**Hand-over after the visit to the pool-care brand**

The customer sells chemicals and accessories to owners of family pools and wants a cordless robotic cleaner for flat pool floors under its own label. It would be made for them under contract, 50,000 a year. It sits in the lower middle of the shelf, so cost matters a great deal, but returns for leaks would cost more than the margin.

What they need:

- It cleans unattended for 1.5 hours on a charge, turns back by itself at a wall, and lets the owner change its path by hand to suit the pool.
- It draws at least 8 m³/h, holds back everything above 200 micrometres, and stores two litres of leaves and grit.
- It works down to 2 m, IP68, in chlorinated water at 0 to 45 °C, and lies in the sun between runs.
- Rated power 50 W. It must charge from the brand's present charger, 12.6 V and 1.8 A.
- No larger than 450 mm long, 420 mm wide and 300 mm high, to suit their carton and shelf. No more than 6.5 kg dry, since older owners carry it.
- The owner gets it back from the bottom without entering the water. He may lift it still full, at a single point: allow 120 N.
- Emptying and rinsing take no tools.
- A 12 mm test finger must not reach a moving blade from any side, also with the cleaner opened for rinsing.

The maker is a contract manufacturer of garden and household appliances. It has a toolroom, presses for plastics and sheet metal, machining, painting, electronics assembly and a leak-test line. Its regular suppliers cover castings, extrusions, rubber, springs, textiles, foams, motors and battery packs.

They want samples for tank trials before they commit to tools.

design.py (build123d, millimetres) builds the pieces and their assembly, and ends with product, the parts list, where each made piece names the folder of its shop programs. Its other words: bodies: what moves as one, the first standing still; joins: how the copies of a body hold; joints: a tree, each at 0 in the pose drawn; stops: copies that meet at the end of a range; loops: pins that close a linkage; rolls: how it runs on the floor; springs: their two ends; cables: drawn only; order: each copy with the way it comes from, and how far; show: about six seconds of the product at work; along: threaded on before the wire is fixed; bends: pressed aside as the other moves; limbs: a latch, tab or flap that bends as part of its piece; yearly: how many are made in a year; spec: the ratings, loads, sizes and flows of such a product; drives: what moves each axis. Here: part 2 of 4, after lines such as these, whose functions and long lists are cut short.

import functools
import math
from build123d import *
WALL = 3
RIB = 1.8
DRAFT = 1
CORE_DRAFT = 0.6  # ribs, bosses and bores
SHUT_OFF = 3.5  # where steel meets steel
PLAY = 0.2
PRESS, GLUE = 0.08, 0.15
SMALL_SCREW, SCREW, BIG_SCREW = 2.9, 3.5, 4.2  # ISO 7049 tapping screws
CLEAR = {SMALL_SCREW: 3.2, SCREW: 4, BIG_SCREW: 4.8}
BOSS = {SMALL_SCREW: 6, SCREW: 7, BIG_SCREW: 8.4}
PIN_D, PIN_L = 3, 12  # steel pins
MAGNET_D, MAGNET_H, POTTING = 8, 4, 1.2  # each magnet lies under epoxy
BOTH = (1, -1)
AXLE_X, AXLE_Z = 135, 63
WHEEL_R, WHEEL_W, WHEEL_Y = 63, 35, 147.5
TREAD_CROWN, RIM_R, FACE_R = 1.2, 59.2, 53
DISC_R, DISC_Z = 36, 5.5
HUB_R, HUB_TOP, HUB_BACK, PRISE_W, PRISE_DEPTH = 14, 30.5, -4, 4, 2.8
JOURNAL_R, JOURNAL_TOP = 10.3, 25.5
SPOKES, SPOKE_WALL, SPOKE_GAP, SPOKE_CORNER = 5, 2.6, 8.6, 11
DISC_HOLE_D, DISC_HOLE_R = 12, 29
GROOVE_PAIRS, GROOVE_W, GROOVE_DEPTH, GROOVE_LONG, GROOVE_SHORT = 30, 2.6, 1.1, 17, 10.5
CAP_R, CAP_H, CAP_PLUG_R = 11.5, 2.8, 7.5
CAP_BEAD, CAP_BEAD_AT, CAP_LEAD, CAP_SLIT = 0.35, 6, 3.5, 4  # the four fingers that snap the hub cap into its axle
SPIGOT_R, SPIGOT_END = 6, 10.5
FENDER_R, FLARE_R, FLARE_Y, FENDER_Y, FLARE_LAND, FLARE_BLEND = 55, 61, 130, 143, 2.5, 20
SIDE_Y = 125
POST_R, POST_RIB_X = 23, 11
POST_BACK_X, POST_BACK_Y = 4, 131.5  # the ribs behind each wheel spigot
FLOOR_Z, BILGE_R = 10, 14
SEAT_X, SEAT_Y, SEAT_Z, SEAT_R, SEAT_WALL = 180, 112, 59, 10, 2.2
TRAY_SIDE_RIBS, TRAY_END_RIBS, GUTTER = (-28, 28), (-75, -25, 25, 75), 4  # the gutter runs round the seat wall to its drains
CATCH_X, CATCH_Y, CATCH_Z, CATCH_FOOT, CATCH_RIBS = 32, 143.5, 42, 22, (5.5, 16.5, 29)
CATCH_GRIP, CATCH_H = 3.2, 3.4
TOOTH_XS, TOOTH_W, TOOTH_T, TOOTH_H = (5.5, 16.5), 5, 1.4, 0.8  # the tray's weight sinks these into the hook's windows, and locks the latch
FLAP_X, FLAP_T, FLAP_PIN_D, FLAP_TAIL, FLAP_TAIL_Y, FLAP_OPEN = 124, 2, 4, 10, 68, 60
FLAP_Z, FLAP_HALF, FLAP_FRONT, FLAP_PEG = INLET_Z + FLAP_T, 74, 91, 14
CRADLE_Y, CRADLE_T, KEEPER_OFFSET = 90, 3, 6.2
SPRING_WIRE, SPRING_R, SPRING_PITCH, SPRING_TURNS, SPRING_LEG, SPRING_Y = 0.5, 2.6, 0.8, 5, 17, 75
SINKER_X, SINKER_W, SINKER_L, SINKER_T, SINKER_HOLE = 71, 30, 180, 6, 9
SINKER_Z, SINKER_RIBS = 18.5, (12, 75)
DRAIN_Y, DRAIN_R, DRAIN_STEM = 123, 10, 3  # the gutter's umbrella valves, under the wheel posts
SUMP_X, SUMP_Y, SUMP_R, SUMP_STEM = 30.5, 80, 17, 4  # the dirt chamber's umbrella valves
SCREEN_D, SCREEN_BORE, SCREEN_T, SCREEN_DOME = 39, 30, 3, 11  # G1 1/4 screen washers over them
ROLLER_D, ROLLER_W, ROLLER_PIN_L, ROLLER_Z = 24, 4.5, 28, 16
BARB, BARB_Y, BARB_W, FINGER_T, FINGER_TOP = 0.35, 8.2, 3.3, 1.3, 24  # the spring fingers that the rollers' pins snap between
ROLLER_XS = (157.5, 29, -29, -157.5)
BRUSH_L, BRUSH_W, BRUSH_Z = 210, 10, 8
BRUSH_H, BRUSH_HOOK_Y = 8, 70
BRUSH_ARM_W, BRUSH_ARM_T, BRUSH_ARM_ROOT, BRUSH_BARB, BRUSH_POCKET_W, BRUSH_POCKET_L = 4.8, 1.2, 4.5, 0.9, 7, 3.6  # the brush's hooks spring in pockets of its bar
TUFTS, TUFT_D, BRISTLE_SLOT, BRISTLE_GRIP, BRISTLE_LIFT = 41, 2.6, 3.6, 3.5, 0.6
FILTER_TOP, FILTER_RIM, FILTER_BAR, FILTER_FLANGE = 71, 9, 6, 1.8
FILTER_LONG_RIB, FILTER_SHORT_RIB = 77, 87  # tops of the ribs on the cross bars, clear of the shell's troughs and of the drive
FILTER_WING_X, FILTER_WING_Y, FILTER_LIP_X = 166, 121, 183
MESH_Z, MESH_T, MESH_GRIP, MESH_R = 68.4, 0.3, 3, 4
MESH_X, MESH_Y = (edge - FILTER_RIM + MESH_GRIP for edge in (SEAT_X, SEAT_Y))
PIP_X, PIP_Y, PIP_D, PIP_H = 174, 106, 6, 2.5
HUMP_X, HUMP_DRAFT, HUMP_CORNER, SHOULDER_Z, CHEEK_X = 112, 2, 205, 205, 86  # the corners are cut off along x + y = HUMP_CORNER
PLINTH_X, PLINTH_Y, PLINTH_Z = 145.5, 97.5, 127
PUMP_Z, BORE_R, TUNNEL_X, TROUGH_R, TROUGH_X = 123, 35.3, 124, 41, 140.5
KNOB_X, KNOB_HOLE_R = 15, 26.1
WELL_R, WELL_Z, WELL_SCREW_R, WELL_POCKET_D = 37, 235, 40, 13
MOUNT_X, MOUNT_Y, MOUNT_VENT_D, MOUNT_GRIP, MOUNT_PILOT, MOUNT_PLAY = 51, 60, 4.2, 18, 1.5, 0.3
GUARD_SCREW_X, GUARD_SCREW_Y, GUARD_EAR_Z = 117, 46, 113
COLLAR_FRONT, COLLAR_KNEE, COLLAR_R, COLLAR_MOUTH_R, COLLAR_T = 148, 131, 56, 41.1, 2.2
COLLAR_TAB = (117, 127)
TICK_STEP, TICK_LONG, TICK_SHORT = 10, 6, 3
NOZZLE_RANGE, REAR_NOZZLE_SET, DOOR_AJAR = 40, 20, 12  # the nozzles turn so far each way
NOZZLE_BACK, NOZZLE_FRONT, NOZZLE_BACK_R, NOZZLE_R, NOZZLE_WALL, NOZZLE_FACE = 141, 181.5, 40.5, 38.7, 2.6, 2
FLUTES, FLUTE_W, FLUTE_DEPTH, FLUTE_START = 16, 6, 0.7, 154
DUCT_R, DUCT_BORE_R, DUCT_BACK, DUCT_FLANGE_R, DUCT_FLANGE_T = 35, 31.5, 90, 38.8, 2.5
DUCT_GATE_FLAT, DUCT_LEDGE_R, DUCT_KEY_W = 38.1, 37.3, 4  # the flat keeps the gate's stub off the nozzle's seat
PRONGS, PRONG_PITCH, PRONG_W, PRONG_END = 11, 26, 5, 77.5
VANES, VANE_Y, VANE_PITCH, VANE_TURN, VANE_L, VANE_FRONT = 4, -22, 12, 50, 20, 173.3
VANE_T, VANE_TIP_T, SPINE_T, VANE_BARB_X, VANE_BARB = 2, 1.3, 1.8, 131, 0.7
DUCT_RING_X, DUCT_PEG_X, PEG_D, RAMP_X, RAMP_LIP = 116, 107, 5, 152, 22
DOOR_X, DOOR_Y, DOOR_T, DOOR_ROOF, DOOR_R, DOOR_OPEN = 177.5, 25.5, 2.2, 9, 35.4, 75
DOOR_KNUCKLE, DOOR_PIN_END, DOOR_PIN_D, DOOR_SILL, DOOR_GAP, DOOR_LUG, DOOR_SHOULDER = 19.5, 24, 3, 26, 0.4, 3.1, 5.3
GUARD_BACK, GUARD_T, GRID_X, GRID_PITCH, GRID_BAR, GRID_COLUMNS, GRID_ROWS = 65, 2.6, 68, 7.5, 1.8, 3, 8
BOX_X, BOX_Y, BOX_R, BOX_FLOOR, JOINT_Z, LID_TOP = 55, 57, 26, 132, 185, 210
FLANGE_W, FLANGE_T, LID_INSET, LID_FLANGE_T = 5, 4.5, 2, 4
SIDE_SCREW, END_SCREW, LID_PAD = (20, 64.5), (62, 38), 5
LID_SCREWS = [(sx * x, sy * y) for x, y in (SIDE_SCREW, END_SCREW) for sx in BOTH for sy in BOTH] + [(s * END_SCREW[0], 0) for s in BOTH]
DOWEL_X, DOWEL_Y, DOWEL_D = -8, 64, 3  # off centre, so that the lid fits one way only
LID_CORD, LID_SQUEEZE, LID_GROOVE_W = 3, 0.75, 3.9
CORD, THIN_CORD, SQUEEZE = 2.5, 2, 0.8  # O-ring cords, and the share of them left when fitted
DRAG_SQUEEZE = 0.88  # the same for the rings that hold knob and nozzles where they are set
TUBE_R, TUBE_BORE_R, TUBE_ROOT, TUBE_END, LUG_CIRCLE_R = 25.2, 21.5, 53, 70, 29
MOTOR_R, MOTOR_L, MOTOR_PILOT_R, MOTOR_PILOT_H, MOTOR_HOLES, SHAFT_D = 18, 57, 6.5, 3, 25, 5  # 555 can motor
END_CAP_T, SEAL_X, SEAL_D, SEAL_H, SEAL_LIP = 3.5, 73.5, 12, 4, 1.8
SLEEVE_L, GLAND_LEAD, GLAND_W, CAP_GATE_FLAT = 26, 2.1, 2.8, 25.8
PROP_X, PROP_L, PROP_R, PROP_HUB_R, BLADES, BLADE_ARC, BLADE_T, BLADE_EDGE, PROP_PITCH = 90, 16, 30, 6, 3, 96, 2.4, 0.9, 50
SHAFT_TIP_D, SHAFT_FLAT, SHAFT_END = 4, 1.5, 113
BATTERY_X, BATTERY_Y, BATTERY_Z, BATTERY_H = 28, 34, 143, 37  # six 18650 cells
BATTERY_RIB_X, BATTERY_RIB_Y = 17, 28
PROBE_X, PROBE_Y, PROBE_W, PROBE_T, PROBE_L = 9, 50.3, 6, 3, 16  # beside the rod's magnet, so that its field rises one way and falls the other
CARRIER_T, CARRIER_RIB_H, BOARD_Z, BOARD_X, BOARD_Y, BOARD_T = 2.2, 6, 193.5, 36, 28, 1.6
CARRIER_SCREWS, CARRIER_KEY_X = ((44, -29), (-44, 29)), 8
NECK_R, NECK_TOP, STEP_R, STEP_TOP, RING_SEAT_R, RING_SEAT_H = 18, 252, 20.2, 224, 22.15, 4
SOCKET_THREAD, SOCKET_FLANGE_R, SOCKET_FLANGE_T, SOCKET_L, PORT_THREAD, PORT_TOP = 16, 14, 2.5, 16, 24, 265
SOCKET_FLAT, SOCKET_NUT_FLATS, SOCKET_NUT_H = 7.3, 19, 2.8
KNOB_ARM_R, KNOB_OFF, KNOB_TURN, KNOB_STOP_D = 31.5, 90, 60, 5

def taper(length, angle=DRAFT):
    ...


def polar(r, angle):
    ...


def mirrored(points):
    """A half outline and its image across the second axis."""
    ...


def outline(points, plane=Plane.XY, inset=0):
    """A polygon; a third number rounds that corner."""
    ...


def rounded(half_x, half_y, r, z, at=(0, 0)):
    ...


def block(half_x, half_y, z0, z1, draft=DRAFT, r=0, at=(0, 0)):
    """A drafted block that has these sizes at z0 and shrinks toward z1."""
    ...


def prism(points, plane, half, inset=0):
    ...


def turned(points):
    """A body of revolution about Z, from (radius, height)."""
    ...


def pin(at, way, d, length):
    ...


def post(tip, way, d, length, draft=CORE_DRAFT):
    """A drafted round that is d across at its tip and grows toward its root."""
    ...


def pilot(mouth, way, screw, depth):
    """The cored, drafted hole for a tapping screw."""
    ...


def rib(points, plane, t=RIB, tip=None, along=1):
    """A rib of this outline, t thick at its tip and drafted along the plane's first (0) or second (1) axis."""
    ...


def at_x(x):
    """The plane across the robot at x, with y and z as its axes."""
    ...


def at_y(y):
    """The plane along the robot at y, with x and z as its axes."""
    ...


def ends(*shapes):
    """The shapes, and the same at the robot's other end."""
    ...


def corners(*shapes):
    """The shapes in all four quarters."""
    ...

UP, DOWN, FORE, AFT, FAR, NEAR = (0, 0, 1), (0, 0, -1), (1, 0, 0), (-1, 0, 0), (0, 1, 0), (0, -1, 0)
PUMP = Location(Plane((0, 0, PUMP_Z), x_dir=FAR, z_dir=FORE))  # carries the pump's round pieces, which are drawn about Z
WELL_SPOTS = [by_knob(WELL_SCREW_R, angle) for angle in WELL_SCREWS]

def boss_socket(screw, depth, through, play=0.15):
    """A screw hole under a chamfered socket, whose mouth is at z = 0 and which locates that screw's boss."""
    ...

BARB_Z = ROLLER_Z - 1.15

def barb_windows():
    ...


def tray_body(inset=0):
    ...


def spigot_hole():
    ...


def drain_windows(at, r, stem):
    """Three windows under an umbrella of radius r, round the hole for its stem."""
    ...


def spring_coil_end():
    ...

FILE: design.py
SPRING_RISE = math.degrees(math.asin((SPRING_R + FLAP_PIN_D / 2 - 0.5 + SPRING_WIRE / 2) / FLAP_PEG))  # the slope of the leg that lies on the flap's peg
KEEPER_Z = FLAP_Z + FLAP_PIN_D / 2 + PLAY


def under_tail(u):
    """A point (x, z) of the open flap's tail: on its underside, u behind the hinge."""
    cos, sin = polar(1, FLAP_OPEN)
    return FLAP_X + u * cos - FLAP_T * sin, FLAP_Z - u * sin - FLAP_T * cos


def make_tray():
    floor = FLOOR_Z + WALL
    with BuildPart() as part:
        add(tray_body())
        add(tray_body(WALL), mode=Mode.SUBTRACT)
        within = tray_body(WALL / 2)
        # the wall that carries the filter, tied to the rim by ribs whose sloping tops lead the filter in
        seat = block(SEAT_X + 0.4, SEAT_Y + 0.4, SEAT_Z, FLOOR_Z, -CORE_DRAFT, SEAT_R) - block(SEAT_X + 0.4 - SEAT_WALL, SEAT_Y + 0.4 - SEAT_WALL, SEAT_Z, FLOOR_Z, CORE_DRAFT, SEAT_R - SEAT_WALL)
        add(seat & within)
        gutter = SEAT_Y + GUTTER
        ties = [rib([(y, FLOOR_Z), (SIDE_Y, FLOOR_Z), (SIDE_Y, SEAT_Z - 2), (y + 0.8, SEAT_Z - 2)], at_x(x)) for x, y in ((0, SEAT_Y - 1), *((x, gutter) for x in TRAY_SIDE_RIBS))]
        stay = [(SEAT_X - 1, FLOOR_Z), (200, FLOOR_Z), (200, AXLE_Z), (FILTER_LIP_X + 3.7, AXLE_Z), (FILTER_LIP_X + 0.35, SEAT_Z + 0.6), (FILTER_LIP_X + 0.3, SEAT_Z - 1), (SEAT_X - 1, SEAT_Z - 1)]
        ties += [rib(stay, at_y(y)) for y in TRAY_END_RIBS]
        add(ends(*(tie & within for tie in ties)))
        rim = SIDE_Y - WALL
        add(ends(prism([(rim - 0.5, AXLE_Z - 1.7), (rim + 1.7, AXLE_Z + 0.5), (rim - 0.5, AXLE_Z + 0.5)], Plane.YZ, AXLE_X - FENDER_R + 2 * WALL)), mode=Mode.SUBTRACT)
        # wheel posts with their gussets and spigots
        face = FENDER_Y - WALL / 2
        lean = taper(POST_R)
        wedge = prism([(face - WALL / 2, AXLE_Z), (FENDER_Y, AXLE_Z), (FENDER_Y - lean, AXLE_Z + POST_R + 1), (face - WALL / 2 + lean / 2, AXLE_Z + POST_R + 1)], at_x(AXLE_X), POST_R + 1)
        gusset = [(gutter, floor - 1), (face - 1, floor - 1), (face, AXLE_Z + POST_R - 7), (face - 6, AXLE_Z + POST_R - 7), (SIDE_Y - 1, SEAT_Z - 2), (gutter + 0.8, SEAT_Z - 2)]
        spigot = post((AXLE_X, WHEEL_Y + SPIGOT_END, AXLE_Z), NEAR, 2 * SPIGOT_R, WHEEL_Y + SPIGOT_END - face)
        back = [(POST_BACK_Y, floor - 1), (face - 0.5, floor - 1), (face, AXLE_Z + POST_R - 4), (face - 3, AXLE_Z + POST_R - 4), (POST_BACK_Y + 0.7, AXLE_Z + SPIGOT_R)]
        add(corners(wedge & pin((AXLE_X, face - 5, AXLE_Z), FAR, 2 * POST_R, 10), spigot,
                    *(rib(shape, at_x(AXLE_X + s * x), 1.6) for shape, x in ((gusset, POST_RIB_X), (back, POST_BACK_X)) for s in BOTH)))
        # the ledge under which the latch hooks, with its teeth and gussets
        root = SIDE_Y - 2
        top, flank = CATCH_Z + CATCH_H, CATCH_Y - TOOTH_T
        add(ends(prism([(root, CATCH_Z), (CATCH_Y, CATCH_Z), (CATCH_Y, CATCH_Z + 1.4), (CATCH_Y - 1.5, top - 0.6), (root, top)], Plane.YZ, CATCH_X)))
        tooth = [(flank, CATCH_Z), (flank + 0.1, CATCH_Z - TOOTH_H), (CATCH_Y - 0.6, CATCH_Z - TOOTH_H), (CATCH_Y, CATCH_Z)]
        add(corners(*(prism(tooth, at_x(x), TOOTH_W / 2) for x in TOOTH_XS)))
        add(corners(*(rib([(root, CATCH_Z + 1), (CATCH_Y - 1, CATCH_Z + 1), (root, CATCH_Z + 14)], at_x(x), RIB, CATCH_Y, 0) for x in CATCH_RIBS)))
        add(corners(rib([(SIDE_Y - 2.5, CATCH_FOOT), (SIDE_Y + 2, CATCH_FOOT), (CATCH_Y - 2, CATCH_Z + 1), (SIDE_Y - 2, CATCH_Z + 1)], at_x(CATCH_X - 3), 2.2, CATCH_FOOT)))
        # cradles, stops and spring seats of the inlet flaps; bosses, ribs and fences of the sinkers
        slot = FLAP_PIN_D / 2 + PLAY
        cradle = rib([(FLAP_X - 6, floor - 1), (FLAP_X + KEEPER_OFFSET - 2, floor - 1), (FLAP_X + KEEPER_OFFSET - 2, KEEPER_Z), (FLAP_X - 5, KEEPER_Z)], at_y(CRADLE_Y), CRADLE_T)
        add(corners(cradle, post((FLAP_X + KEEPER_OFFSET, CRADLE_Y, KEEPER_Z), DOWN, BOSS[BIG_SCREW] - 0.8, KEEPER_Z - floor + 1),
                    rib([(FLAP_X - 6, floor - 1), (FLAP_X + 8, floor - 1), under_tail(FLAP_TAIL + 2), under_tail(3), (FLAP_X - 6, under_tail(3)[1])], at_y(FLAP_TAIL_Y), 2.2),
                    block(1, 1 + SINKER_W / 6, floor - 1, SINKER_Z + 5, DRAFT, 0, (SINKER_X - SINKER_W / 2 - 1.3, SINKER_L / 3)),
                    *(block(SINKER_W / 2 - 2, RIB / 2, floor - 1, SINKER_Z, DRAFT, 0, (SINKER_X, y)) for y in SINKER_RIBS)))
        seat_z = FLAP_Z - SPRING_R - SPRING_WIRE / 2
        add(ends(block(1.2, 5, floor - 1, seat_z, CORE_DRAFT, 0, (FLAP_X + FLAP_PEG, spring_coil_end() - 3.5)), post((SINKER_X, 0, SINKER_Z + SINKER_T - PLAY), DOWN, BOSS[BIG_SCREW], SINKER_Z + SINKER_T - floor)))
        fence = [(FLAP_X - 4, floor - 1), (FLAP_X + FLAP_PEG + 2, floor - 1), (FLAP_X + FLAP_PEG + 1.5, FLAP_Z - slot), (FLAP_X - 3.5, FLAP_Z - slot)]
        add(ends(rib(fence, at_y(spring_coil_end() + 1.3), 1.4)))  # keeps the spring on the flap's peg
        notch = prism([(FLAP_X - slot, KEEPER_Z + 1), (FLAP_X - slot, FLAP_Z - slot, slot - 0.1), (FLAP_X + slot, FLAP_Z - slot, slot - 0.1), (FLAP_X + slot, KEEPER_Z + 1)], at_y(CRADLE_Y), 5)
        add(corners(spigot_hole(), notch, pilot((FLAP_X + KEEPER_OFFSET, CRADLE_Y, KEEPER_Z), DOWN, BIG_SCREW, KEEPER_Z - floor + 0.4)), mode=Mode.SUBTRACT)
        # drains of gutter and dirt chamber, and the collars that grip the screens
        add(corners(post((SUMP_X, SUMP_Y, floor + SCREEN_T), DOWN, SCREEN_D + 3.4, SCREEN_T + 0.5, DRAFT)))
        add(corners(pin((SUMP_X, SUMP_Y, floor), UP, SCREEN_D - 0.4, SCREEN_T), *drain_windows((AXLE_X, DRAIN_Y), DRAIN_R, DRAIN_STEM), *drain_windows((SUMP_X, SUMP_Y), SUMP_R, SUMP_STEM)), mode=Mode.SUBTRACT)
        add(ends(pilot((SINKER_X, 0, SINKER_Z + SINKER_T), DOWN, BIG_SCREW, SINKER_Z + SINKER_T - floor + 1.2), block(2.5 + PLAY, 1.5, BRUSH_Z + BRUSH_H - 1, BRUSH_Z + BRUSH_H + 4, 0, 0, (0, BRUSH_HOOK_Y - 0.4))), mode=Mode.SUBTRACT)
        # barbed fingers hang from the towers' roofs, and are moulded through windows
        r, tip = PIN_D / 2, ROLLER_Z - 3.4
        finger = [(r - BARB, FINGER_TOP + 0.5), (r - BARB, BARB_Z), (r + 0.2, tip), (r + FINGER_T, tip), (r + FINGER_T + 0.2, FINGER_TOP + 0.5)]
        taken = [block(r + 2, BARB_W / 2 - 0.1, tip, FINGER_TOP + 1, -CORE_DRAFT, 0, (x, t * BARB_Y)) for x in ROLLER_XS for t in BOTH]
        add([prism([(room.center().X + s * u, z) for u, z in finger], at_y(room.center().Y), BARB_W) & room for room in taken for s in BOTH])
        add(barb_windows(), mode=Mode.SUBTRACT)
    return part.part


def make_inlet_flap():
    """Drawn about its hinge, which runs along y."""
    front, back = FLAP_FRONT - FLAP_X, -FLAP_PIN_D / 4
    middle, half = (front + back) / 2, (back - front) / 2
    with BuildPart() as part:
        add(block(half, FLAP_HALF, -FLAP_T, 0, 0, 0, (middle, 0)))
        with BuildSketch():
            with Locations((middle - 1, 0)):
                Rectangle(2 * half - 2, 2 * FLAP_HALF)
                with GridLocations(half - 1.6, (2 * FLAP_HALF - 1.2) / 3, 2, 3):
                    Rectangle(half - 2.8, (2 * FLAP_HALF - 1.2) / 3 - 1.2, mode=Mode.SUBTRACT)
        extrude(amount=1.5)
        add(pin((0, -CRADLE_Y - 4, 0), FAR, FLAP_PIN_D - 0.05, 2 * CRADLE_Y + 8))
        add([block(FLAP_TAIL / 2, 4, -FLAP_T, 0, 0, 0, (FLAP_TAIL / 2, s * FLAP_TAIL_Y)) for s in BOTH])
        add(pin((-FLAP_PEG, FLAP_HALF - 1, 0), FAR, FLAP_PIN_D - 1, 10))
        # two fingers straddle one cradle
        add([block(1.2, 0.8, 0, -5, DRAFT, 0, (0, -CRADLE_Y + s * (CRADLE_T / 2 + 1.2))) for s in BOTH])
    return part.part


def spring_path():
    """From the leg on the flap, through the coil, to the leg on the tray. The coil lies about Z."""
    turns = SPRING_TURNS + SPRING_RISE / 360
    coil = Edge.make_helix(SPRING_PITCH, SPRING_PITCH * turns, SPRING_R, lefthand=True).rotate(Axis.Z, 90 + SPRING_RISE)
    first, last = (Vector((coil % k).X, (coil % k).Y).normalized() * SPRING_LEG for k in (0, 1))
    return Wire([Edge.make_line(coil @ 0 - first, coil @ 0), coil, Edge.make_line(coil @ 1, coil @ 1 + last)])


def make_flap_spring():
    path = spring_path()
    with BuildPart() as part:
        with BuildSketch(Plane(path @ 0, z_dir=path % 0)):
            Circle(SPRING_WIRE / 2)
        sweep(path=path)
    return part.part


def make_sinker():
    with BuildPart() as part:
        Box(SINKER_W, SINKER_L, SINKER_T, align=(Align.CENTER, Align.CENTER, Align.MIN))
        with Locations((0, 0, SINKER_T)):
            Hole(SINKER_HOLE / 2)
    return part.part


def make_roller():
    r, w = ROLLER_D / 2, ROLLER_W / 2
    half = [((PIN_D + PLAY) / 2, w), (PIN_D + 0.6, w), (PIN_D + 1.2, w - 0.8, 1), (r - 4.5, w - 0.8, 1), (r - 3.5, w - 0.5), (r, w - 0.5, w - 0.6)]
    with BuildPart() as part:
        revolve(outline([*half, *((p[0], -p[1], *p[2:]) for p in reversed(half))], Plane.XZ), Axis.Z)
    return part.part


BRUSH_HOOK_Z = BRUSH_H + 0.8 * WALL + 0.1
BRUSH_ARM_Y = BRUSH_HOOK_Y + 1  # the arm's face under the barb, just inside the edge of the tray's hole


def brush_hook_windows():
    return ends(block(BRUSH_ARM_W / 2 + PLAY, 0.75, BRUSH_HOOK_Z, -1, -SHUT_OFF, 0, (0, BRUSH_ARM_Y + 0.75)))


def make_brush_bar():
    """Drawn standing on its underside."""
    roof = BRUSH_HOOK_Z
    with BuildPart() as part:
        add(block(BRUSH_W / 2, BRUSH_L / 2, 0, BRUSH_H))
        add(block(BRISTLE_SLOT / 2, BRUSH_L / 2 - 2, 0, BRISTLE_GRIP, CORE_DRAFT), mode=Mode.SUBTRACT)
        add(ends(block(BRUSH_POCKET_W / 2, BRUSH_POCKET_L / 2, BRUSH_ARM_ROOT, BRUSH_H + 1, -DRAFT, 0.5, (0, BRUSH_HOOK_Y))), mode=Mode.SUBTRACT)
        foot, tip = BRUSH_ARM_ROOT - 0.5, BRUSH_ARM_Y + BRUSH_BARB
        back = BRUSH_ARM_Y - taper(roof - foot, SHUT_OFF) - BRUSH_ARM_T
        add(ends(rib([(back, foot), (tip + 0.1, foot), (tip, roof + 0.5), (back + 1.2, roof + 3), (back + 0.7, roof + 3)], Plane.YZ, BRUSH_ARM_W)))
        add(brush_hook_windows(), mode=Mode.SUBTRACT)
    return part.part


def make_bristles():
    with BuildPart() as part:
        add(block(BRISTLE_SLOT / 2 + 0.02, BRUSH_L / 2 - 1.98, 0, BRISTLE_GRIP, CORE_DRAFT))
        with BuildSketch():
            with GridLocations(1, (BRUSH_L - 10) / (TUFTS - 1), 1, TUFTS):
                Circle(TUFT_D / 2)
        extrude(amount=BRISTLE_LIFT - BRUSH_Z)  # the tips stir the silt; the wheels carry the robot
    return part.part


# ---------------------------------------------------------------- filter

def make_filter_mesh():
    with BuildPart() as part:
        extrude(rounded(MESH_X, MESH_Y, MESH_R, MESH_Z), amount=MESH_T)
    return part.part


def make_filter_frame():
    under = MESH_Z - 1.2
    with BuildPart() as part:
        add(block(SEAT_X, SEAT_Y, FILTER_TOP, SEAT_Z, -2, SEAT_R))
        fillet(part.faces().sort_by(Axis.Z)[-1].edges(), 1.5)
        extrude(rounded(FILTER_LIP_X, SEAT_Y + 3, SEAT_R + 3, SEAT_Z), amount=FILTER_FLANGE)
        extrude(rounded(FILTER_WING_X, FILTER_WING_Y, 2, SEAT_Z), amount=FILTER_FLANGE)
        add(block(SEAT_X + 0.4 - SEAT_WALL, SEAT_Y + 0.4 - SEAT_WALL, SEAT_Z, under, 2, SEAT_R - SEAT_WALL), mode=Mode.SUBTRACT)
        pane_x, pane_y = SEAT_X - FILTER_RIM, SEAT_Y - FILTER_RIM
        extrude(rounded(pane_x, pane_y, 2, under), amount=MESH_Z - under, mode=Mode.SUBTRACT)
        with BuildSketch(Plane.XY.offset(MESH_Z)):
            with GridLocations(pane_x + FILTER_BAR / 2, pane_y + FILTER_BAR / 2, 2, 2):
                RectangleRounded(pane_x - FILTER_BAR / 2, pane_y - FILTER_BAR / 2, 2)
        extrude(amount=5, mode=Mode.SUBTRACT)
        add(make_filter_mesh(), mode=Mode.SUBTRACT)
        with BuildSketch(Plane.XY.offset(FILTER_TOP)):
            with GridLocations(PIP_X, 2 * PIP_Y + 1, 3, 2):
                Circle(PIP_D / 2)
                Circle(PIP_D / 2 - 1.6, mode=Mode.SUBTRACT)
        extrude(amount=PIP_H)
        # ribs that stiffen the cross bars against the push on a clogged mesh
        for plane, edge, top in ((at_y(0), SEAT_X, FILTER_LONG_RIB), (at_x(0), SEAT_Y, FILTER_SHORT_RIB)):
            reach = edge - FILTER_RIM + 2
            add(rib([(-reach, FILTER_TOP - 1), (reach, FILTER_TOP - 1), (reach - 4, top), (4 - reach, top)], plane, 1.6))
    return part.part


# ---------------------------------------------------------------- wheels

def spoke_window(z, inset):
    """One rounded three-cornered spoke opening, along +x."""
    half = 180 / SPOKES
    apex = (SPOKE_GAP / 2 + inset) / math.sin(math.radians(half))
    with BuildSketch(Plane.XY.offset(z)) as sketch:
        Polygon((apex, 0), (apex + 70, -taper(70, half)), (apex + 70, taper(70, half)), align=None)
        add(Face(Wire.make_circle(FACE_R + 0.3 - inset)).rotate(Axis.Z, 180), mode=Mode.INTERSECT)
        fillet(sketch.vertices().group_by(Axis.X)[0], SPOKE_CORNER - inset)
        fillet([v for v in sketch.vertices() if abs(v.Y) > 15], SPOKE_CORNER - 2 - inset)
    return sketch.sketch


def tread_groove(length):
    """A groove that runs in from the wheel's inner edge."""
    w = GROOVE_W / 2
    with BuildPart() as part:
        rise = math.degrees(math.atan(TREAD_CROWN / (WHEEL_W / 2)))
        with BuildSketch(Plane((WHEEL_R - TREAD_CROWN - GROOVE_DEPTH + 0.2, 0, 0), x_dir=FAR, z_dir=(math.cos(math.radians(rise)), 0, -math.sin(math.radians(rise))))):
            with BuildLine():
                Polyline((w - 0.1, length - w), (w + 0.2, -1), (-w - 0.2, -1), (0.1 - w, length - w))
                ThreePointArc((0.1 - w, length - w), (0, length - 0.15), (w - 0.1, length - w))
            make_face()
        extrude(amount=4)
    return part.part


def make_wheel():
    edge, top = WHEEL_R - TREAD_CROWN, WHEEL_W
    bore = JOURNAL_R + PLAY
    with BuildPart() as part:
        with BuildSketch(Plane.XZ):
            with BuildLine():
                ThreePointArc((edge, 1), (WHEEL_R, top / 2), (edge, top - 1))
                Polyline((edge, top - 1), (edge - 1.6, top), (FACE_R, top), (DISC_R, DISC_Z), (HUB_R, DISC_Z), (HUB_R - 0.25, HUB_TOP), (CAP_R + 0.6, HUB_TOP), (CAP_R + 0.5, JOURNAL_TOP),
                         (bore, JOURNAL_TOP), (bore - taper(JOURNAL_TOP - HUB_BACK, CORE_DRAFT), HUB_BACK), (HUB_R - 1, HUB_BACK), (HUB_R - 0.8, DISC_Z - WALL), (DISC_R + 1.7, DISC_Z - WALL),
                         (FACE_R + 1.7, top - WALL), (RIM_R - 0.4, top - WALL), (RIM_R, 0), (edge - 0.8, 0), (edge, 1))
            make_face()
        revolve(axis=Axis.Z)
        # five looped spokes stand in the dish
        less = taper(top, CORE_DRAFT)
        loop = loft([spoke_window(0, -less), spoke_window(top, 0)], ruled=True, mode=Mode.PRIVATE) - loft([spoke_window(0, SPOKE_WALL + less), spoke_window(top, SPOKE_WALL)], ruled=True, mode=Mode.PRIVATE)
        loop &= turned([(HUB_R - 1, DISC_Z - 1), (DISC_R + 0.6, DISC_Z - 1), (FACE_R + 1.2, top - 0.2), (HUB_R - 1, HUB_TOP - 0.4)])
        web = rib([(DISC_R + 2, DISC_Z - 1), (RIM_R + 0.5, DISC_Z - 1), (RIM_R + 0.5, top - 2), (FACE_R + 1.6, top - 2)], Plane.XZ, 1.6, DISC_Z)
        with PolarLocations(0, SPOKES):
            add([loop, web])
            add(pin((DISC_HOLE_R, 0, 0), UP, DISC_HOLE_D, DISC_Z + 1), mode=Mode.SUBTRACT)
        # the notch by which the hub cap is prised off
        add(block(1.5, PRISE_W / 2, HUB_TOP - PRISE_DEPTH, HUB_TOP + 1, -DRAFT, 0, (HUB_R - 1, 0)), mode=Mode.SUBTRACT)
        # long and short grooves, staggered between the two edges
        step = 180 / GROOVE_PAIRS
        inner = [tread_groove(GROOVE_LONG).rotate(Axis.Z, step / 2), tread_groove(GROOVE_SHORT).rotate(Axis.Z, 1.5 * step)]
        outer = [g.mirror(Plane.XY.offset(top / 2)).rotate(Axis.Z, step) for g in inner]
        with PolarLocations(0, GROOVE_PAIRS):
            add(inner + outer, mode=Mode.SUBTRACT)
    return part.part


AXLE_HEAD = JOURNAL_TOP + 0.3
AXLE_TOP = AXLE_HEAD + 2.7


def make_stub_axle():
    back = FENDER_Y - WHEEL_Y + 0.1
    socket, ledge = SPIGOT_R + 0.05, AXLE_TOP - CAP_BEAD_AT
    with BuildPart() as part:
        revolve(outline([(socket + taper(SPIGOT_END - back, CORE_DRAFT), back), (JOURNAL_R - taper(AXLE_HEAD - back, CORE_DRAFT), back, 0.5), (JOURNAL_R, AXLE_HEAD), (CAP_R, AXLE_HEAD), (CAP_R, AXLE_TOP),
                         (CAP_PLUG_R + 0.6, AXLE_TOP), (CAP_PLUG_R + 0.07, AXLE_TOP - 1.2), (CAP_PLUG_R, ledge), (CAP_PLUG_R + CAP_BEAD, ledge - 0.4), (CAP_PLUG_R + CAP_BEAD - 0.02, ledge - 1.6), (CAP_PLUG_R, ledge - 3),
                         (CAP_PLUG_R - taper(ledge - SPIGOT_END - WALL), SPIGOT_END + WALL, 1.5), (CLEAR[BIG_SCREW] / 2, SPIGOT_END + WALL),
                         (CLEAR[BIG_SCREW] / 2, SPIGOT_END), (socket, SPIGOT_END)], Plane.XZ), Axis.Z)
    return part.part


def cap_slits():
    return [block(CAP_PLUG_R + 1, CAP_SLIT / 2, -CAP_BEAD_AT - CAP_LEAD, 0, 3).rotate(Axis.Z, a) for a in (0, 90)]


def make_hub_cap():
    plug, ledge, length = CAP_PLUG_R - 0.03, -CAP_BEAD_AT, CAP_BEAD_AT + CAP_LEAD
    with BuildPart() as part:
        revolve(outline([(0, CAP_H), (CAP_R, CAP_H, 1), (CAP_R, 0), (plug, 0), (plug, ledge), (plug + CAP_BEAD, ledge - 0.4), (plug + CAP_BEAD, ledge - 1.2), (plug - 0.4, -length),
                         (plug - 1.3, -length), (plug - 1.5, 0), (0, 0)], Plane.XZ), Axis.Z)
        add(cap_slits(), mode=Mode.SUBTRACT)
    return part.part


# ---------------------------------------------------------------- nozzles

def collar_body(inset):
    r, mouth = COLLAR_R - inset, COLLAR_MOUTH_R + COLLAR_T - inset
    back, front = HUMP_X + 0.3 - inset, COLLAR_FRONT + inset
    return turned([(0, back), (r, back), (r, COLLAR_KNEE - inset / 4, 12 - inset), (mouth, COLLAR_FRONT - 1 - inset / 4), (mouth, front), (0, front)]).moved(PUMP)


def make_collar():
    under = PLINTH_Z - WALL - 0.1
    with BuildPart() as part:
        add(collar_body(0))
        add(collar_body(COLLAR_T), mode=Mode.SUBTRACT)
        add(block((COLLAR_FRONT - HUMP_X - 0.4) / 2, COLLAR_R + 2, PLINTH_Z, PLINTH_Z + COLLAR_R, CORE_DRAFT, 0, ((COLLAR_FRONT + HUMP_X + 0.3) / 2, 0)), mode=Mode.INTERSECT)
        # snap tabs
        y = COLLAR_R - 0.2
        tab = [(y - 1.9, PLINTH_Z + 1), (y - 0.1, PLINTH_Z + 1), (y, under), (y + 0.8, under), (y + 0.8, under - 0.6), (y - 0.6, under - 3.5), (y - 1.6, under - 3.5)]
        add([prism([(s * u, z) for u, z in tab], at_x(sum(COLLAR_TAB) / 2), (COLLAR_TAB[1] - COLLAR_TAB[0]) / 2) for s in BOTH])
        # ticks of the nozzle's scale
        r = COLLAR_MOUTH_R + COLLAR_T
        fall = (COLLAR_R - r) / (COLLAR_FRONT - 1 - COLLAR_KNEE)
        for angle in range(-NOZZLE_RANGE, NOZZLE_RANGE + 1, TICK_STEP):
            end = 1 + (TICK_SHORT if angle % (2 * TICK_STEP) else TICK_LONG)
            tick = prism([(r + u * fall + h, COLLAR_FRONT - 1 - u) for u, h in ((1, -0.3), (1, 2), (end, 2), (end, -0.3))], Plane.XZ, 0.4)
            add(tick.rotate(Axis.Z, 90 - angle).moved(PUMP), mode=Mode.SUBTRACT)
    return part.part


def nozzle_r(x):
    return NOZZLE_R + (NOZZLE_BACK_R - NOZZLE_R) * (NOZZLE_FRONT - x) / (NOZZLE_FRONT - NOZZLE_BACK)


def mouth(plane, play, shoulder):
    """The opening that the two doors fill; its corners stay shut over their pins."""
    with BuildSketch(plane) as sketch:
        Circle(DOOR_R + play)
        side, lug = DOOR_Y + DOOR_T + play, DOOR_Y - shoulder
        Polygon(*mirrored([(lug, -DOOR_SILL - 4 - play), (lug, -DOOR_KNUCKLE - play), (side, -DOOR_KNUCKLE - play), (side, DOOR_KNUCKLE + play), (lug, DOOR_KNUCKLE + play), (lug, 40)]), align=None, mode=Mode.INTERSECT)
    return sketch.sketch


def make_nozzle():
    face, seat, bore = NOZZLE_FRONT - NOZZLE_FACE, NOZZLE_BACK + DUCT_FLANGE_T, DUCT_FLANGE_R + 0.05  # the duct is cemented into this seat
    with BuildPart() as part:
        revolve(outline([(bore, NOZZLE_BACK + 0.4), (bore + 0.4, NOZZLE_BACK), (NOZZLE_BACK_R, NOZZLE_BACK), (NOZZLE_R, NOZZLE_FRONT, 0.8), (0, NOZZLE_FRONT), (0, face), (nozzle_r(face) - NOZZLE_WALL, face),
                         (DUCT_LEDGE_R, seat), (bore, seat)], Plane.XZ), Axis.Z)
        # the key that clocks the duct to the doors
        key = mirrored([(DUCT_KEY_W / 2, seat + 0.5), (DUCT_KEY_W / 2, NOZZLE_BACK + 1.3), (DUCT_KEY_W / 2 - 0.7, NOZZLE_BACK + 0.5)])
        add(prism(key, at_y(DUCT_LEDGE_R + 1.1), 1))
        # bearings for the door pins, open to the back
        slot, low = DOOR_PIN_D / 2 + PLAY, DOOR_X - DOOR_PIN_D / 2 - PLAY
        inside = turned([(0, low), (nozzle_r(low) - 1.5, low), (nozzle_r(face) - 1.5, face + 0.5), (0, face + 0.5)])
        jaws = [block(0.8, 3.5, face + 0.5, low, 0.5, 0, (sx * (DOOR_Y + side * (slot + 0.8)), sy * (DOOR_KNUCKLE + 4.1))) for sx in BOTH for sy in BOTH for side in BOTH]
        add([jaw & inside for jaw in jaws])
        extrude(mouth(Plane.XY.offset(face), DOOR_GAP, DOOR_LUG), amount=NOZZLE_FACE, mode=Mode.SUBTRACT)
        # finger flutes and the pointer
        scoop = FLUTE_W**2 / (8 * FLUTE_DEPTH) + FLUTE_DEPTH / 2
        way = Vector(*polar(1, 90 + DRAFT)).rotate(Axis.X, 90)
        flute = turned([(0, 0), (scoop - 1.5, 0), (scoop, 4), (scoop, 40), (0, 40)]).moved(Location(Plane((nozzle_r(FLUTE_START) + scoop - FLUTE_DEPTH, 0, FLUTE_START - 2), x_dir=FAR, z_dir=way)))
        with PolarLocations(0, FLUTES, start_angle=180 / FLUTES):
            add(flute, mode=Mode.SUBTRACT)
        add(prism([(nozzle_r(146) - 1, 146), (nozzle_r(146) - 0.1, 146), (nozzle_r(146) - 0.3, 166), (nozzle_r(168) - 1.5, 168)], Plane.YZ, 0.7))
    return part.part


DUCT_FRONT = NOZZLE_FRONT + 3


def duct_ramp(drop):
    return prism([(-DUCT_R - drop + 2.7, RAMP_X), (-RAMP_LIP - drop, NOZZLE_FRONT - 2), (-RAMP_LIP - drop + 0.2, DUCT_FRONT + 2), (-50, DUCT_FRONT + 2), (-50, RAMP_X)], Plane.YZ, 45)


def duct_room(grow=0):
    length = DUCT_FRONT - DUCT_BACK
    return post((0, 0, DUCT_FRONT + 1), DOWN, 2 * (DUCT_BORE_R + grow - taper(length, CORE_DRAFT)), length + 2) - duct_ramp(grow)


def duct_bore_r(x):
    return DUCT_BORE_R - taper(x - DUCT_BACK + 1, CORE_DRAFT)

def make_duct():
    """The propeller's shroud. It turns with the nozzle, seats the doors and carries the vanes, of which its ramp is the lowest."""
    groove, half = BORE_R - CORD * DRAG_SQUEEZE, CORD * 0.68
    flange, front = NOZZLE_BACK + DUCT_FLANGE_T, DUCT_FRONT
    with BuildPart() as part:
        revolve(outline([(0, DUCT_BACK), (DUCT_R - 0.4, DUCT_BACK), (DUCT_R, DUCT_BACK + 1.5), (DUCT_R, DUCT_RING_X - half), (groove, DUCT_RING_X - half), (groove, DUCT_RING_X + half), (DUCT_R, DUCT_RING_X + half), (DUCT_R + 0.3, NOZZLE_BACK),
                         (DUCT_FLANGE_R, NOZZLE_BACK), (DUCT_FLANGE_R, flange - 0.4), (DUCT_FLANGE_R - 0.4, flange), (DUCT_R - 0.8, flange), (DUCT_R - 1.4, front), (0, front)], Plane.XZ), Axis.Z)
        add([duct_ramp(2.7), duct_room(), block(1, 10, NOZZLE_BACK, flange + 1, -DRAFT, 0, (DUCT_GATE_FLAT + 1, 0))], mode=Mode.SUBTRACT)
        # notch for the nozzle's key, and windows for the vanes' barbs
        add([block(DUCT_KEY_W / 2 + 0.05, 2, NOZZLE_BACK, flange + 1, 0, 0, (0, DUCT_LEDGE_R + 1.9)), block(SPINE_T / 2 + PLAY, DUCT_R + 1, VANE_BARB_X - 0.1, VANE_BARB_X + 4, 0)], mode=Mode.SUBTRACT)
        # roof-shaped seat for the doors, cut back at the sides where it traps their pins
        low, edge = DOOR_X - DOOR_PIN_D / 2 - PLAY, DOOR_Y - 4.4
        seat = lambda x: DOOR_X + taper(DOOR_Y - x, DOOR_ROOF)
        add(prism([(0, seat(0)), *mirrored([(edge, seat(edge)), (edge + 0.1, low), (45, low), (45, front + 2)])], Plane.XZ, 45), mode=Mode.SUBTRACT)
        add([prism([(s * edge, low + 1), (s * (edge + 0.1), DOOR_X - DOOR_T - 0.6), (s * 45, DOOR_X - DOOR_T - 0.6), (s * 45, low + 1)], Plane.XZ, DOOR_KNUCKLE + 0.4) for s in BOTH], mode=Mode.SUBTRACT)
        # prongs keep fingers out of the intake's upper half, which the guard leaves open
        with PolarLocations((DUCT_BORE_R + DUCT_R - 0.4) / 2, PRONGS, -NOZZLE_RANGE, PRONGS * PRONG_PITCH):
            add(block(1.35, PRONG_W / 2, DUCT_BACK + 0.1, PRONG_END, CORE_DRAFT))
        # the guard's peg runs in this slot
        spread = NOZZLE_RANGE + math.degrees(math.asin(PEG_D / 2 / (DUCT_R - 2)))
        add(prism([(0, 0), polar(60, 270 - spread), polar(60, 270 + spread)], Plane.XY.offset(DUCT_PEG_X), PEG_D / 2 + PLAY), mode=Mode.SUBTRACT)
    return part.part


def make_vanes():
    """Throws the jet about 38 degrees toward the nozzle's pointer, so that turning the nozzle steers; it also bars the outlet to fingers."""
    bend, back = VANE_L / math.sin(math.radians(VANE_TURN)), VANE_FRONT - VANE_L
    with BuildPart() as part:
        extrude(outline(mirrored([(DUCT_R, back - 3), (DUCT_R, VANE_FRONT + 1)]), Plane.YZ), amount=SPINE_T / 2, both=True)
        for y in (VANE_Y + k * VANE_PITCH for k in range(VANES)):
            sections = []
            for x, t in ((-DUCT_BORE_R, VANE_TIP_T), (0, VANE_T), (DUCT_BORE_R, VANE_TIP_T)):
                with BuildSketch(at_x(x), mode=Mode.PRIVATE) as section:
                    SlotArc(CenterArc((y + bend, back), bend, 180, -VANE_TURN, mode=Mode.PRIVATE), t)
                sections.append(section.sketch)
            loft(sections, ruled=True)
        add(post((0, 0, VANE_FRONT + 2), DOWN, 2 * (duct_bore_r(VANE_FRONT + 2) - 0.15), VANE_L + 6) - duct_ramp(0), mode=Mode.INTERSECT)
        # two tails snap into the duct's windows
        wall = duct_bore_r(VANE_BARB_X)
        tail = [(wall - 0.5, back), (wall - 0.2, VANE_BARB_X + 3.5), (wall + VANE_BARB, VANE_BARB_X + 0.6), (wall + VANE_BARB, VANE_BARB_X), (wall - 1.6, VANE_BARB_X), (wall - 2.3, back - 6), (wall - 4, back)]
        add([prism([(s * y, z) for y, z in tail], Plane.YZ, SPINE_T / 2) for s in BOTH])
    return part.part


def make_left_door():
    """Drawn flat, with its hinge along y and its outer face upward; the plate reaches toward -x."""
    reach = (DOOR_Y - PLAY) / math.cos(math.radians(DOOR_ROOF)) - taper(DOOR_T, DOOR_ROOF)
    with BuildPart() as part:
        extrude(mouth(Plane((-DOOR_Y, 0, 0)), 0, DOOR_SHOULDER), amount=DOOR_T)
        add(block(reach / 2, 45, -1, 5, 0, 0, (-reach / 2, 0)), mode=Mode.INTERSECT)
        add(pin((-DOOR_Y - 1.5, 0, -1), UP, 2 * DOOR_R - 0.1, 5), mode=Mode.INTERSECT)  # room to swing
        add([pin((0, -DOOR_KNUCKLE, 0), FAR, 2 * DOOR_T - 0.1, 2 * DOOR_KNUCKLE), pin((0, -DOOR_PIN_END, 0), FAR, DOOR_PIN_D, 2 * DOOR_PIN_END)])
        # the wedge that stops it on the edge of the mouth
        cos, sin = polar(1, DOOR_ROOF + DOOR_OPEN)
        add(prism([(0, 1), *((-u, (DOOR_T + DOOR_GAP + u * cos) / sin) for u in (2, 4.5)), (-7, 1)], Plane.XZ, 3))
        # the recess that the two doors share above the sill
        add([prism([(-DOOR_Y - 1, 0), (-DOOR_Y + 6, 0, 6), (-DOOR_Y + 12.5, -DOOR_SILL + 4), (-DOOR_Y + 14.5, -35), (-DOOR_Y - 1, -35)], Plane.XY.offset(DOOR_T), 0.9),
             prism([(-DOOR_Y - 1, -DOOR_SILL + 2), (-DOOR_Y + 12.5, -DOOR_SILL + 2), (-DOOR_Y + 14, -35), (-DOOR_Y - 1, -35)], Plane.XY, 5)], mode=Mode.SUBTRACT)
    return part.part


def make_right_door():
    with BuildPart() as part:
        add(make_left_door().mirror(Plane.YZ))
    return part.part


def make_guard():
    top, outer = PUMP_Z - 1, BORE_R + GUARD_T
    with BuildPart() as part:
        add(pin((GUARD_BACK, 0, PUMP_Z), FORE, 2 * outer, TUNNEL_X - GUARD_BACK))
        # ears on short stays
        ear = [(outer - 3.5, GUARD_EAR_Z - GUARD_T), (GUARD_SCREW_Y + 6, GUARD_EAR_Z - GUARD_T), (GUARD_SCREW_Y + 6, GUARD_EAR_Z), (outer + 0.3, GUARD_EAR_Z), (outer + 0.1, top), (outer - 3.5, top)]
        add([prism([(s * y, z) for y, z in ear], at_x(GUARD_SCREW_X), 6) for s in BOTH])
        add(block((TUNNEL_X - GUARD_BACK) / 2, 60, top, top - 45, CORE_DRAFT, 0, ((TUNNEL_X + GUARD_BACK) / 2, 0)), mode=Mode.INTERSECT)
        add([pin((GUARD_BACK - 1, 0, PUMP_Z), FORE, 2 * BORE_R, TUNNEL_X - GUARD_BACK + 2), *(pin((GUARD_SCREW_X, s * GUARD_SCREW_Y, GUARD_EAR_Z), DOWN, CLEAR[SCREW], GUARD_T) for s in BOTH)], mode=Mode.SUBTRACT)
        add(pin((DUCT_PEG_X, 0, PUMP_Z - BORE_R - 1), UP, PEG_D, 3.3))
        # grid
        bars = [BORE_R * math.sin(math.radians(-68 + 136 * k / GRID_ROWS)) for k in range(GRID_ROWS + 1)]
        for a, b in zip(bars, bars[1:]):
            z = PUMP_Z - math.sqrt(BORE_R**2 - max(a * a, b * b))
            add([block((GRID_PITCH - GRID_BAR) / 2, (b - a - GRID_BAR) / 2, z + 1, PUMP_Z - outer - 1, -CORE_DRAFT, 0, (GRID_X + (k + 0.5) * GRID_PITCH, (a + b) / 2)) for k in range(GRID_COLUMNS)], mode=Mode.SUBTRACT)
    return part.part


# ---------------------------------------------------------------- sealed drive

def box_outline(grow, z):
    return rounded(BOX_X + grow, BOX_Y + grow, BOX_R + grow, z)


def housing_body(inset):
    """The battery box on its motor trough."""
    r = TUBE_R - inset * (TUBE_R - TUBE_BORE_R) / WALL
    with BuildPart() as part:
        add(block(BOX_X - inset, BOX_Y - inset, JOINT_Z, BOX_FLOOR + inset, DRAFT, BOX_R - inset))
        with BuildSketch(Plane.YZ) as trough_section:
            with BuildLine():
                y, z = polar(r, -2)
                ThreePointArc((y, PUMP_Z + z), (0, PUMP_Z - r), (-y, PUMP_Z + z))
                Polyline((-y, PUMP_Z + z), (-y - taper(15, 2), PUMP_Z + z + 15), (y + taper(15, 2), PUMP_Z + z + 15), (y, PUMP_Z + z))
            make_face()
        limit = block(BOX_X - inset, BOX_Y, JOINT_Z, PUMP_Z - 30) if inset else block(TUBE_ROOT, BOX_Y, JOINT_Z, PUMP_Z - 30, 0)
        add(extrude(trough_section.sketch, amount=BOX_X, both=True, mode=Mode.PRIVATE) & limit)
    return part.part


LUGS = [polar(LUG_CIRCLE_R, 45 + 90 * k) for k in range(4)]
SPIGOT_GAP = 0.15
GLAND_R = TUBE_BORE_R - SPIGOT_GAP - 0.05 + THIN_CORD * SQUEEZE


def tube_bore():
    """With the gland for the end cap's ring, behind a 20 degree lead-in that is wider than the ring."""
    inner, lead, floor = BOX_X - WALL - 3, TUBE_END - GLAND_LEAD, TUBE_END - GLAND_LEAD - GLAND_W
    return turned([(0, inner), (TUBE_BORE_R - 0.17, inner), (TUBE_BORE_R, floor), (GLAND_R, floor), (GLAND_R, lead), (GLAND_R + taper(GLAND_LEAD, 20), TUBE_END), (0, TUBE_END)]).moved(PUMP)


CARRIER_Z = JOINT_Z - CARRIER_T - PLAY


def make_drive_housing():
    floor, under = BOX_FLOOR + WALL, JOINT_Z - FLANGE_T
    with BuildPart() as part:
        add(housing_body(0))
        # flange with ribbed screw lugs, the lid's dowels and mounting ears
        add(block(BOX_X + FLANGE_W, BOX_Y + FLANGE_W, JOINT_Z, under, DRAFT, BOX_R + FLANGE_W))
        add([post((x, y, JOINT_Z - 12), UP, BOSS[SCREW] + 0.4, 12) for x, y in LID_SCREWS if y])
        for plane, reach, root in ((at_x(SIDE_SCREW[0]), SIDE_SCREW[1], BOX_Y - 2), (at_y(END_SCREW[1]), END_SCREW[0], BOX_X - 3)):
            add(corners(rib([(root, JOINT_Z - 11.5), (reach, JOINT_Z - 11.5), (reach, under + 1), (root, under + 1)], plane, tip=JOINT_Z - 11.5)))
        tip = END_SCREW[0] + BOSS[SCREW] / 2 + 0.2
        add(ends(rib([(BOX_X - 2, JOINT_Z - 7.7), (tip, JOINT_Z - 7.5), (tip, JOINT_Z), (BOX_X - 2, JOINT_Z)], Plane.XZ, BOSS[SCREW] + 0.2, tip, 0)))
        for y in (s * DOWEL_Y for s in BOTH):
            add([post((DOWEL_X, y, under), UP, DOWEL_D + 4, FLANGE_T, DRAFT), turned([(0, JOINT_Z), (DOWEL_D / 2, JOINT_Z), (DOWEL_D / 2, JOINT_Z + 2.8), (DOWEL_D / 2 - 0.7, JOINT_Z + 3.8), (0, JOINT_Z + 3.8)]).moved(Pos(DOWEL_X, y))])
        add(corners(post((MOUNT_X, MOUNT_Y, under), UP, 13, FLANGE_T, DRAFT), post((MOUNT_X - 3.5, MOUNT_Y - 4.5, under), UP, 15, FLANGE_T, DRAFT)))
        # motor tube with lugs for the end caps
        length = TUBE_END - TUBE_ROOT
        add(ends(post((0, 0, TUBE_END), DOWN, 2 * TUBE_R + 0.2, length).moved(PUMP), *(post((x, y, TUBE_END), DOWN, BOSS[SCREW] + 1, length).moved(PUMP) for x, y in LUGS)))
        add([housing_body(WALL), *ends(tube_bore())], mode=Mode.SUBTRACT)
        # ribs that cradle the battery; the board carrier's key and bosses, which are cored from both ends; the sensor's well
        cradle = [(TUBE_R - 1, floor - 1), (BOX_Y - 2, floor - 1), (BOX_Y - 2, CARRIER_Z), (BOX_Y - 7, CARRIER_Z), (BOX_Y - 8, BATTERY_Z + 20), (BATTERY_Y + 0.7, BATTERY_Z + 20), (BATTERY_Y + 0.3, BATTERY_Z), (TUBE_R - 0.5, BATTERY_Z)]
        fence = [(BATTERY_X + 0.3, floor - 1), (BOX_X - 2, floor - 1), (BOX_X - 2, BATTERY_Z + 8), (BATTERY_X + 4, BATTERY_Z + 20), (BATTERY_X + 0.8, BATTERY_Z + 20)]
        add(corners(rib(cradle, at_x(BATTERY_RIB_X), 1.6), rib(fence, at_y(BATTERY_RIB_Y), 1.6)))
        key = [(2 - BOX_Y, floor - 1), (8 - BOX_Y, floor - 1), (7 - BOX_Y, JOINT_Z - 0.5), (2 - BOX_Y, JOINT_Z - 0.5)]
        add([rib(key, at_x(CARRIER_KEY_X), 1.6), *(post((x, y, CARRIER_Z), DOWN, BOSS[SMALL_SCREW] + 0.6, CARRIER_Z - floor + 1, DRAFT) for x, y in CARRIER_SCREWS)])
        add([hole for x, y in CARRIER_SCREWS for hole in (pilot((x, y, CARRIER_Z), DOWN, SMALL_SCREW, 9), post((x, y, CARRIER_Z - 12), DOWN, 3, CARRIER_Z - 12 - BOX_FLOOR))], mode=Mode.SUBTRACT)
        add(block(PROBE_W / 2 + RIB, PROBE_T / 2 + RIB + 0.5, floor - 1, floor + 10, CORE_DRAFT, 0, (PROBE_X, PROBE_Y + 0.5)))
        groove = extrude(box_outline(0.5 + LID_GROOVE_W / 2, JOINT_Z), amount=-LID_CORD * LID_SQUEEZE, mode=Mode.PRIVATE) - extrude(box_outline(0.5 - LID_GROOVE_W / 2, JOINT_Z), amount=-LID_CORD, mode=Mode.PRIVATE)
        socket = Pos(MOUNT_X, MOUNT_Y, JOINT_Z) * boss_socket(BIG_SCREW, MOUNT_PILOT, FLANGE_T, MOUNT_PLAY)
        add([groove, block((PROBE_W + GLUE) / 2, (PROBE_T + GLUE) / 2, floor, floor + 11, -CORE_DRAFT, 0, (PROBE_X, PROBE_Y)), *(pilot((x, y, JOINT_Z), DOWN, SCREW, 12) for x, y in LID_SCREWS), *corners(socket),
             *ends(*(pilot((x, y, TUBE_END), DOWN, SCREW, 13).moved(PUMP) for x, y in LUGS))], mode=Mode.SUBTRACT)
    return part.part


def lid_body(inset):
    with BuildPart() as part:
        add(block(BOX_X - LID_INSET - inset, BOX_Y - LID_INSET - inset, JOINT_Z, LID_TOP - inset, DRAFT, BOX_R - LID_INSET - inset))
        fillet(part.faces().sort_by(Axis.Z)[-1].edges(), 4 - inset)
        with Locations((KNOB_X, 0, 0)):
            seat, step, neck, shoulder = RING_SEAT_R - inset, STEP_R - inset, NECK_R - inset, LID_TOP + RING_SEAT_H - inset
            add(turned([(0, LID_TOP - 5), (seat + 0.1, LID_TOP - 5), (seat - 0.05, shoulder), (step, shoulder), (step - 0.12, STEP_TOP - inset), (neck + 0.3, STEP_TOP + 2 - inset), (neck - 0.1, NECK_TOP - 1.2 * inset), (0, NECK_TOP - 1.2 * inset)]))
    return part.part


PORT_RING_R = 11
KNOB_ARM_D, KNOB_ARM_Z = MAGNET_D + 3.4, LID_TOP + 0.6
KNOB_STOP = 2 * math.degrees(math.asin((KNOB_ARM_D + KNOB_STOP_D + 0.1) / (4 * KNOB_ARM_R)))


def socket_shank(play=0):
    """Its flat keeps the socket from turning with the cap."""
    with BuildSketch(Plane.XY.offset(NECK_TOP)) as sketch:
        Circle(SOCKET_THREAD / 2 + play)
        with Locations((0, -SOCKET_FLAT - play - 1)):
            Rectangle(SOCKET_THREAD, 2, mode=Mode.SUBTRACT)
    return extrude(sketch.sketch, amount=-SOCKET_L, mode=Mode.PRIVATE)


def make_drive_lid():
    top, posts = JOINT_Z + LID_FLANGE_T, WELL_Z - WALL
    with BuildPart() as part:
        add(lid_body(0))
        # flange, with gussets beside the screws, and posts for the screws in the deck's well
        add([block(BOX_X + FLANGE_W, BOX_Y + FLANGE_W, JOINT_Z, top, DRAFT, BOX_R + FLANGE_W), *(block(x + LID_PAD, y + LID_PAD, JOINT_Z, top, DRAFT, LID_PAD - 1) for x, y in (SIDE_SCREW, END_SCREW))])
        for plane, spots, reach, root in ((at_x, (SIDE_SCREW[0] - LID_PAD,), SIDE_SCREW[1], BOX_Y - 4), (at_y, (LID_PAD, END_SCREW[1] - LID_PAD), END_SCREW[0], BOX_X - 4)):
            add(corners(*(rib([(root, top - 1), (reach + 4, top - 1), (root, top + 13)], plane(at), 1.6) for at in spots)))
        add([post((x, y, posts), DOWN, BOSS[SCREW], posts - LID_TOP + 1) for x, y in WELL_SPOTS])
        add(lid_body(WALL), mode=Mode.SUBTRACT)
        add([pilot((x, y, posts), DOWN, SCREW, posts - LID_TOP - 0.5) for x, y in WELL_SPOTS], mode=Mode.SUBTRACT)
        with BuildSketch(Plane.XY.offset(JOINT_Z)):
            with Locations(LID_SCREWS):
                Circle(CLEAR[SCREW] / 2)
            with Locations((DOWEL_X, DOWEL_Y)):
                Circle((DOWEL_D + PLAY) / 2)
            with Locations((DOWEL_X, -DOWEL_Y)):
                SlotCenterToCenter(1, DOWEL_D + PLAY, rotation=90)
        extrude(amount=LID_FLANGE_T, mode=Mode.SUBTRACT)
        with Locations((KNOB_X, 0, 0)):
            add([post((*polar(KNOB_ARM_R, a), LID_TOP + 5), DOWN, KNOB_STOP_D, 6) for a in (KNOB_OFF - KNOB_STOP, KNOB_OFF + KNOB_TURN + KNOB_STOP)])
            w, deep = THIN_CORD * 0.68, NECK_TOP - THIN_CORD * SQUEEZE
            add([socket_shank(PLAY), turned([(PORT_RING_R - w, deep), (PORT_RING_R + w, deep), (PORT_RING_R + w, NECK_TOP), (PORT_RING_R - w, NECK_TOP)])], mode=Mode.SUBTRACT)
    return part.part


SEAL_END = SEAL_X + 2 * SEAL_H
CAP_TOP, SEAL_SEAT_D, PILOT_SEAT_D, SHAFT_HOLE_D = SEAL_END + SEAL_LIP, SEAL_D - PRESS, 2 * MOTOR_PILOT_R + 0.1, SHAFT_D + 1.5


def end_cap_bore():
    """The seats of motor and seals, which are bored in one chucking."""
    pilot_r, seat, step = PILOT_SEAT_D / 2, SEAL_SEAT_D / 2, TUBE_END + MOTOR_PILOT_H - 0.2
    return turned([(0, TUBE_END), (pilot_r + 0.3, TUBE_END), (pilot_r, TUBE_END + 0.3), (pilot_r, step), (seat, step + 1.2), (seat, SEAL_END), (0, SEAL_END)])


def make_end_cap(bored=True):
    """Die-cast. Its sleeve takes the motor's heat, through heat-sink paste, to the face that the pump's stream washes."""
    face, mouth, spigot, shoulder = TUBE_END + END_CAP_T, TUBE_END - SLEEVE_L, TUBE_BORE_R - SPIGOT_GAP, TUBE_END - GLAND_LEAD
    band = shoulder - GLAND_W - 1.5
    with BuildPart() as part:
        add([post((0, 0, face), DOWN, 2 * TUBE_R + 2, END_CAP_T, 3), *(post((x, y, face), DOWN, BOSS[SCREW] + 1.6, END_CAP_T, 3) for x, y in LUGS)])
        revolve(outline([(MOTOR_R - 0.6, TUBE_END + 0.1), (MOTOR_R - 0.6, TUBE_END), (MOTOR_R + 0.15, TUBE_END, 0.6), (MOTOR_R + 0.15 + taper(SLEEVE_L, 1.9), mouth), (spigot - 0.65, mouth, 0.6), (spigot - 0.22, band - 1), (spigot - 0.13, band), (spigot, shoulder),
                         (GLAND_R - 0.2, shoulder), (GLAND_R - 0.08, TUBE_END, 0.6), (GLAND_R + 0.6, TUBE_END), (GLAND_R + 0.6, TUBE_END + 0.1)], Plane.XZ), Axis.Z)
        add(turned([(0, face - 1), (SEAL_D / 2 + 3.4, face - 1), (SEAL_D / 2 + 3.4, face), (SEAL_D / 2 + 2.5, face + 0.9), (SEAL_D / 2 + 2.2, CAP_TOP, 1), (0, CAP_TOP)]))
        add(block(1, 8, TUBE_END, face, -2, 0, (CAP_GATE_FLAT + 1, 0)), mode=Mode.SUBTRACT)
        add(end_cap_bore() if bored else post((0, 0, SEAL_END - 0.3), DOWN, SEAL_SEAT_D - 1.4, SEAL_END - 0.3 - TUBE_END, 3), mode=Mode.SUBTRACT)
        add(post((0, 0, SEAL_END - 1), UP, SHAFT_HOLE_D, SEAL_LIP + 1, 5), mode=Mode.SUBTRACT)
        with Locations(LUGS):
            add(post((0, 0, face), DOWN, CLEAR[SCREW] - 0.2, END_CAP_T, 5), mode=Mode.SUBTRACT)
        with GridLocations(MOTOR_HOLES, 1, 2, 1):
            add(post((0, 0, face), DOWN, 3.2, END_CAP_T, 5), mode=Mode.SUBTRACT)
    return part.part


def blade_section(angle, low, high, r0, r1):
    """A radial slice between two heights above the blade's screw surface."""
    z = PROP_X + PROP_L / 2 + PROP_PITCH * angle / 360
    return Wire.make_polygon([(*polar(r, angle), z + h) for r, h in ((r0, low), (r1, low), (r1, high), (r0, high))])


def make_propeller():
    with BuildPart() as part:
        add([post((0, 0, PROP_X + (1 - s) * PROP_L / 2), (0, 0, s), 2 * PROP_HUB_R, PROP_L / 2, CORE_DRAFT) for s in BOTH])
        halves = {k / 4: (BLADE_T - (BLADE_T - BLADE_EDGE) * (k / 4)**2) / 2 for k in range(-4, 5)}  # the blade thins toward both edges
        screw_face = Solid.make_loft([blade_section(u * (BLADE_ARC / 2 + 4), -half, half, PROP_HUB_R - 2, PROP_R + 2) for u, half in halves.items()])
        with BuildSketch(Plane.XY.offset(PROP_X)) as fan:
            Polygon((0, 0), polar(60, -BLADE_ARC / 2), polar(60, BLADE_ARC / 2), align=None)
            Circle(PROP_R, mode=Mode.INTERSECT)
            fillet([v for v in fan.vertices() if abs(v.Y) > 10], 8)
        blade = screw_face & extrude(fan.sketch, amount=PROP_L, mode=Mode.PRIVATE)
        with PolarLocations(0, BLADES):
            add(blade)
        wide = 0.03 + taper(PROP_L / 2, CORE_DRAFT)
        loft([shaft_flat(PROP_X + k * PROP_L / 2, play) for k, play in enumerate((wide, 0.03, wide))], ruled=True, mode=Mode.SUBTRACT)
    return part.part


def shaft_flat(z, play=0):
    with BuildSketch(Plane.XY.offset(z)) as sketch:
        Circle(SHAFT_TIP_D / 2 + play)
        with Locations((SHAFT_FLAT + play + 2, 0)):
            Rectangle(4, 6, mode=Mode.SUBTRACT)
    return sketch.sketch
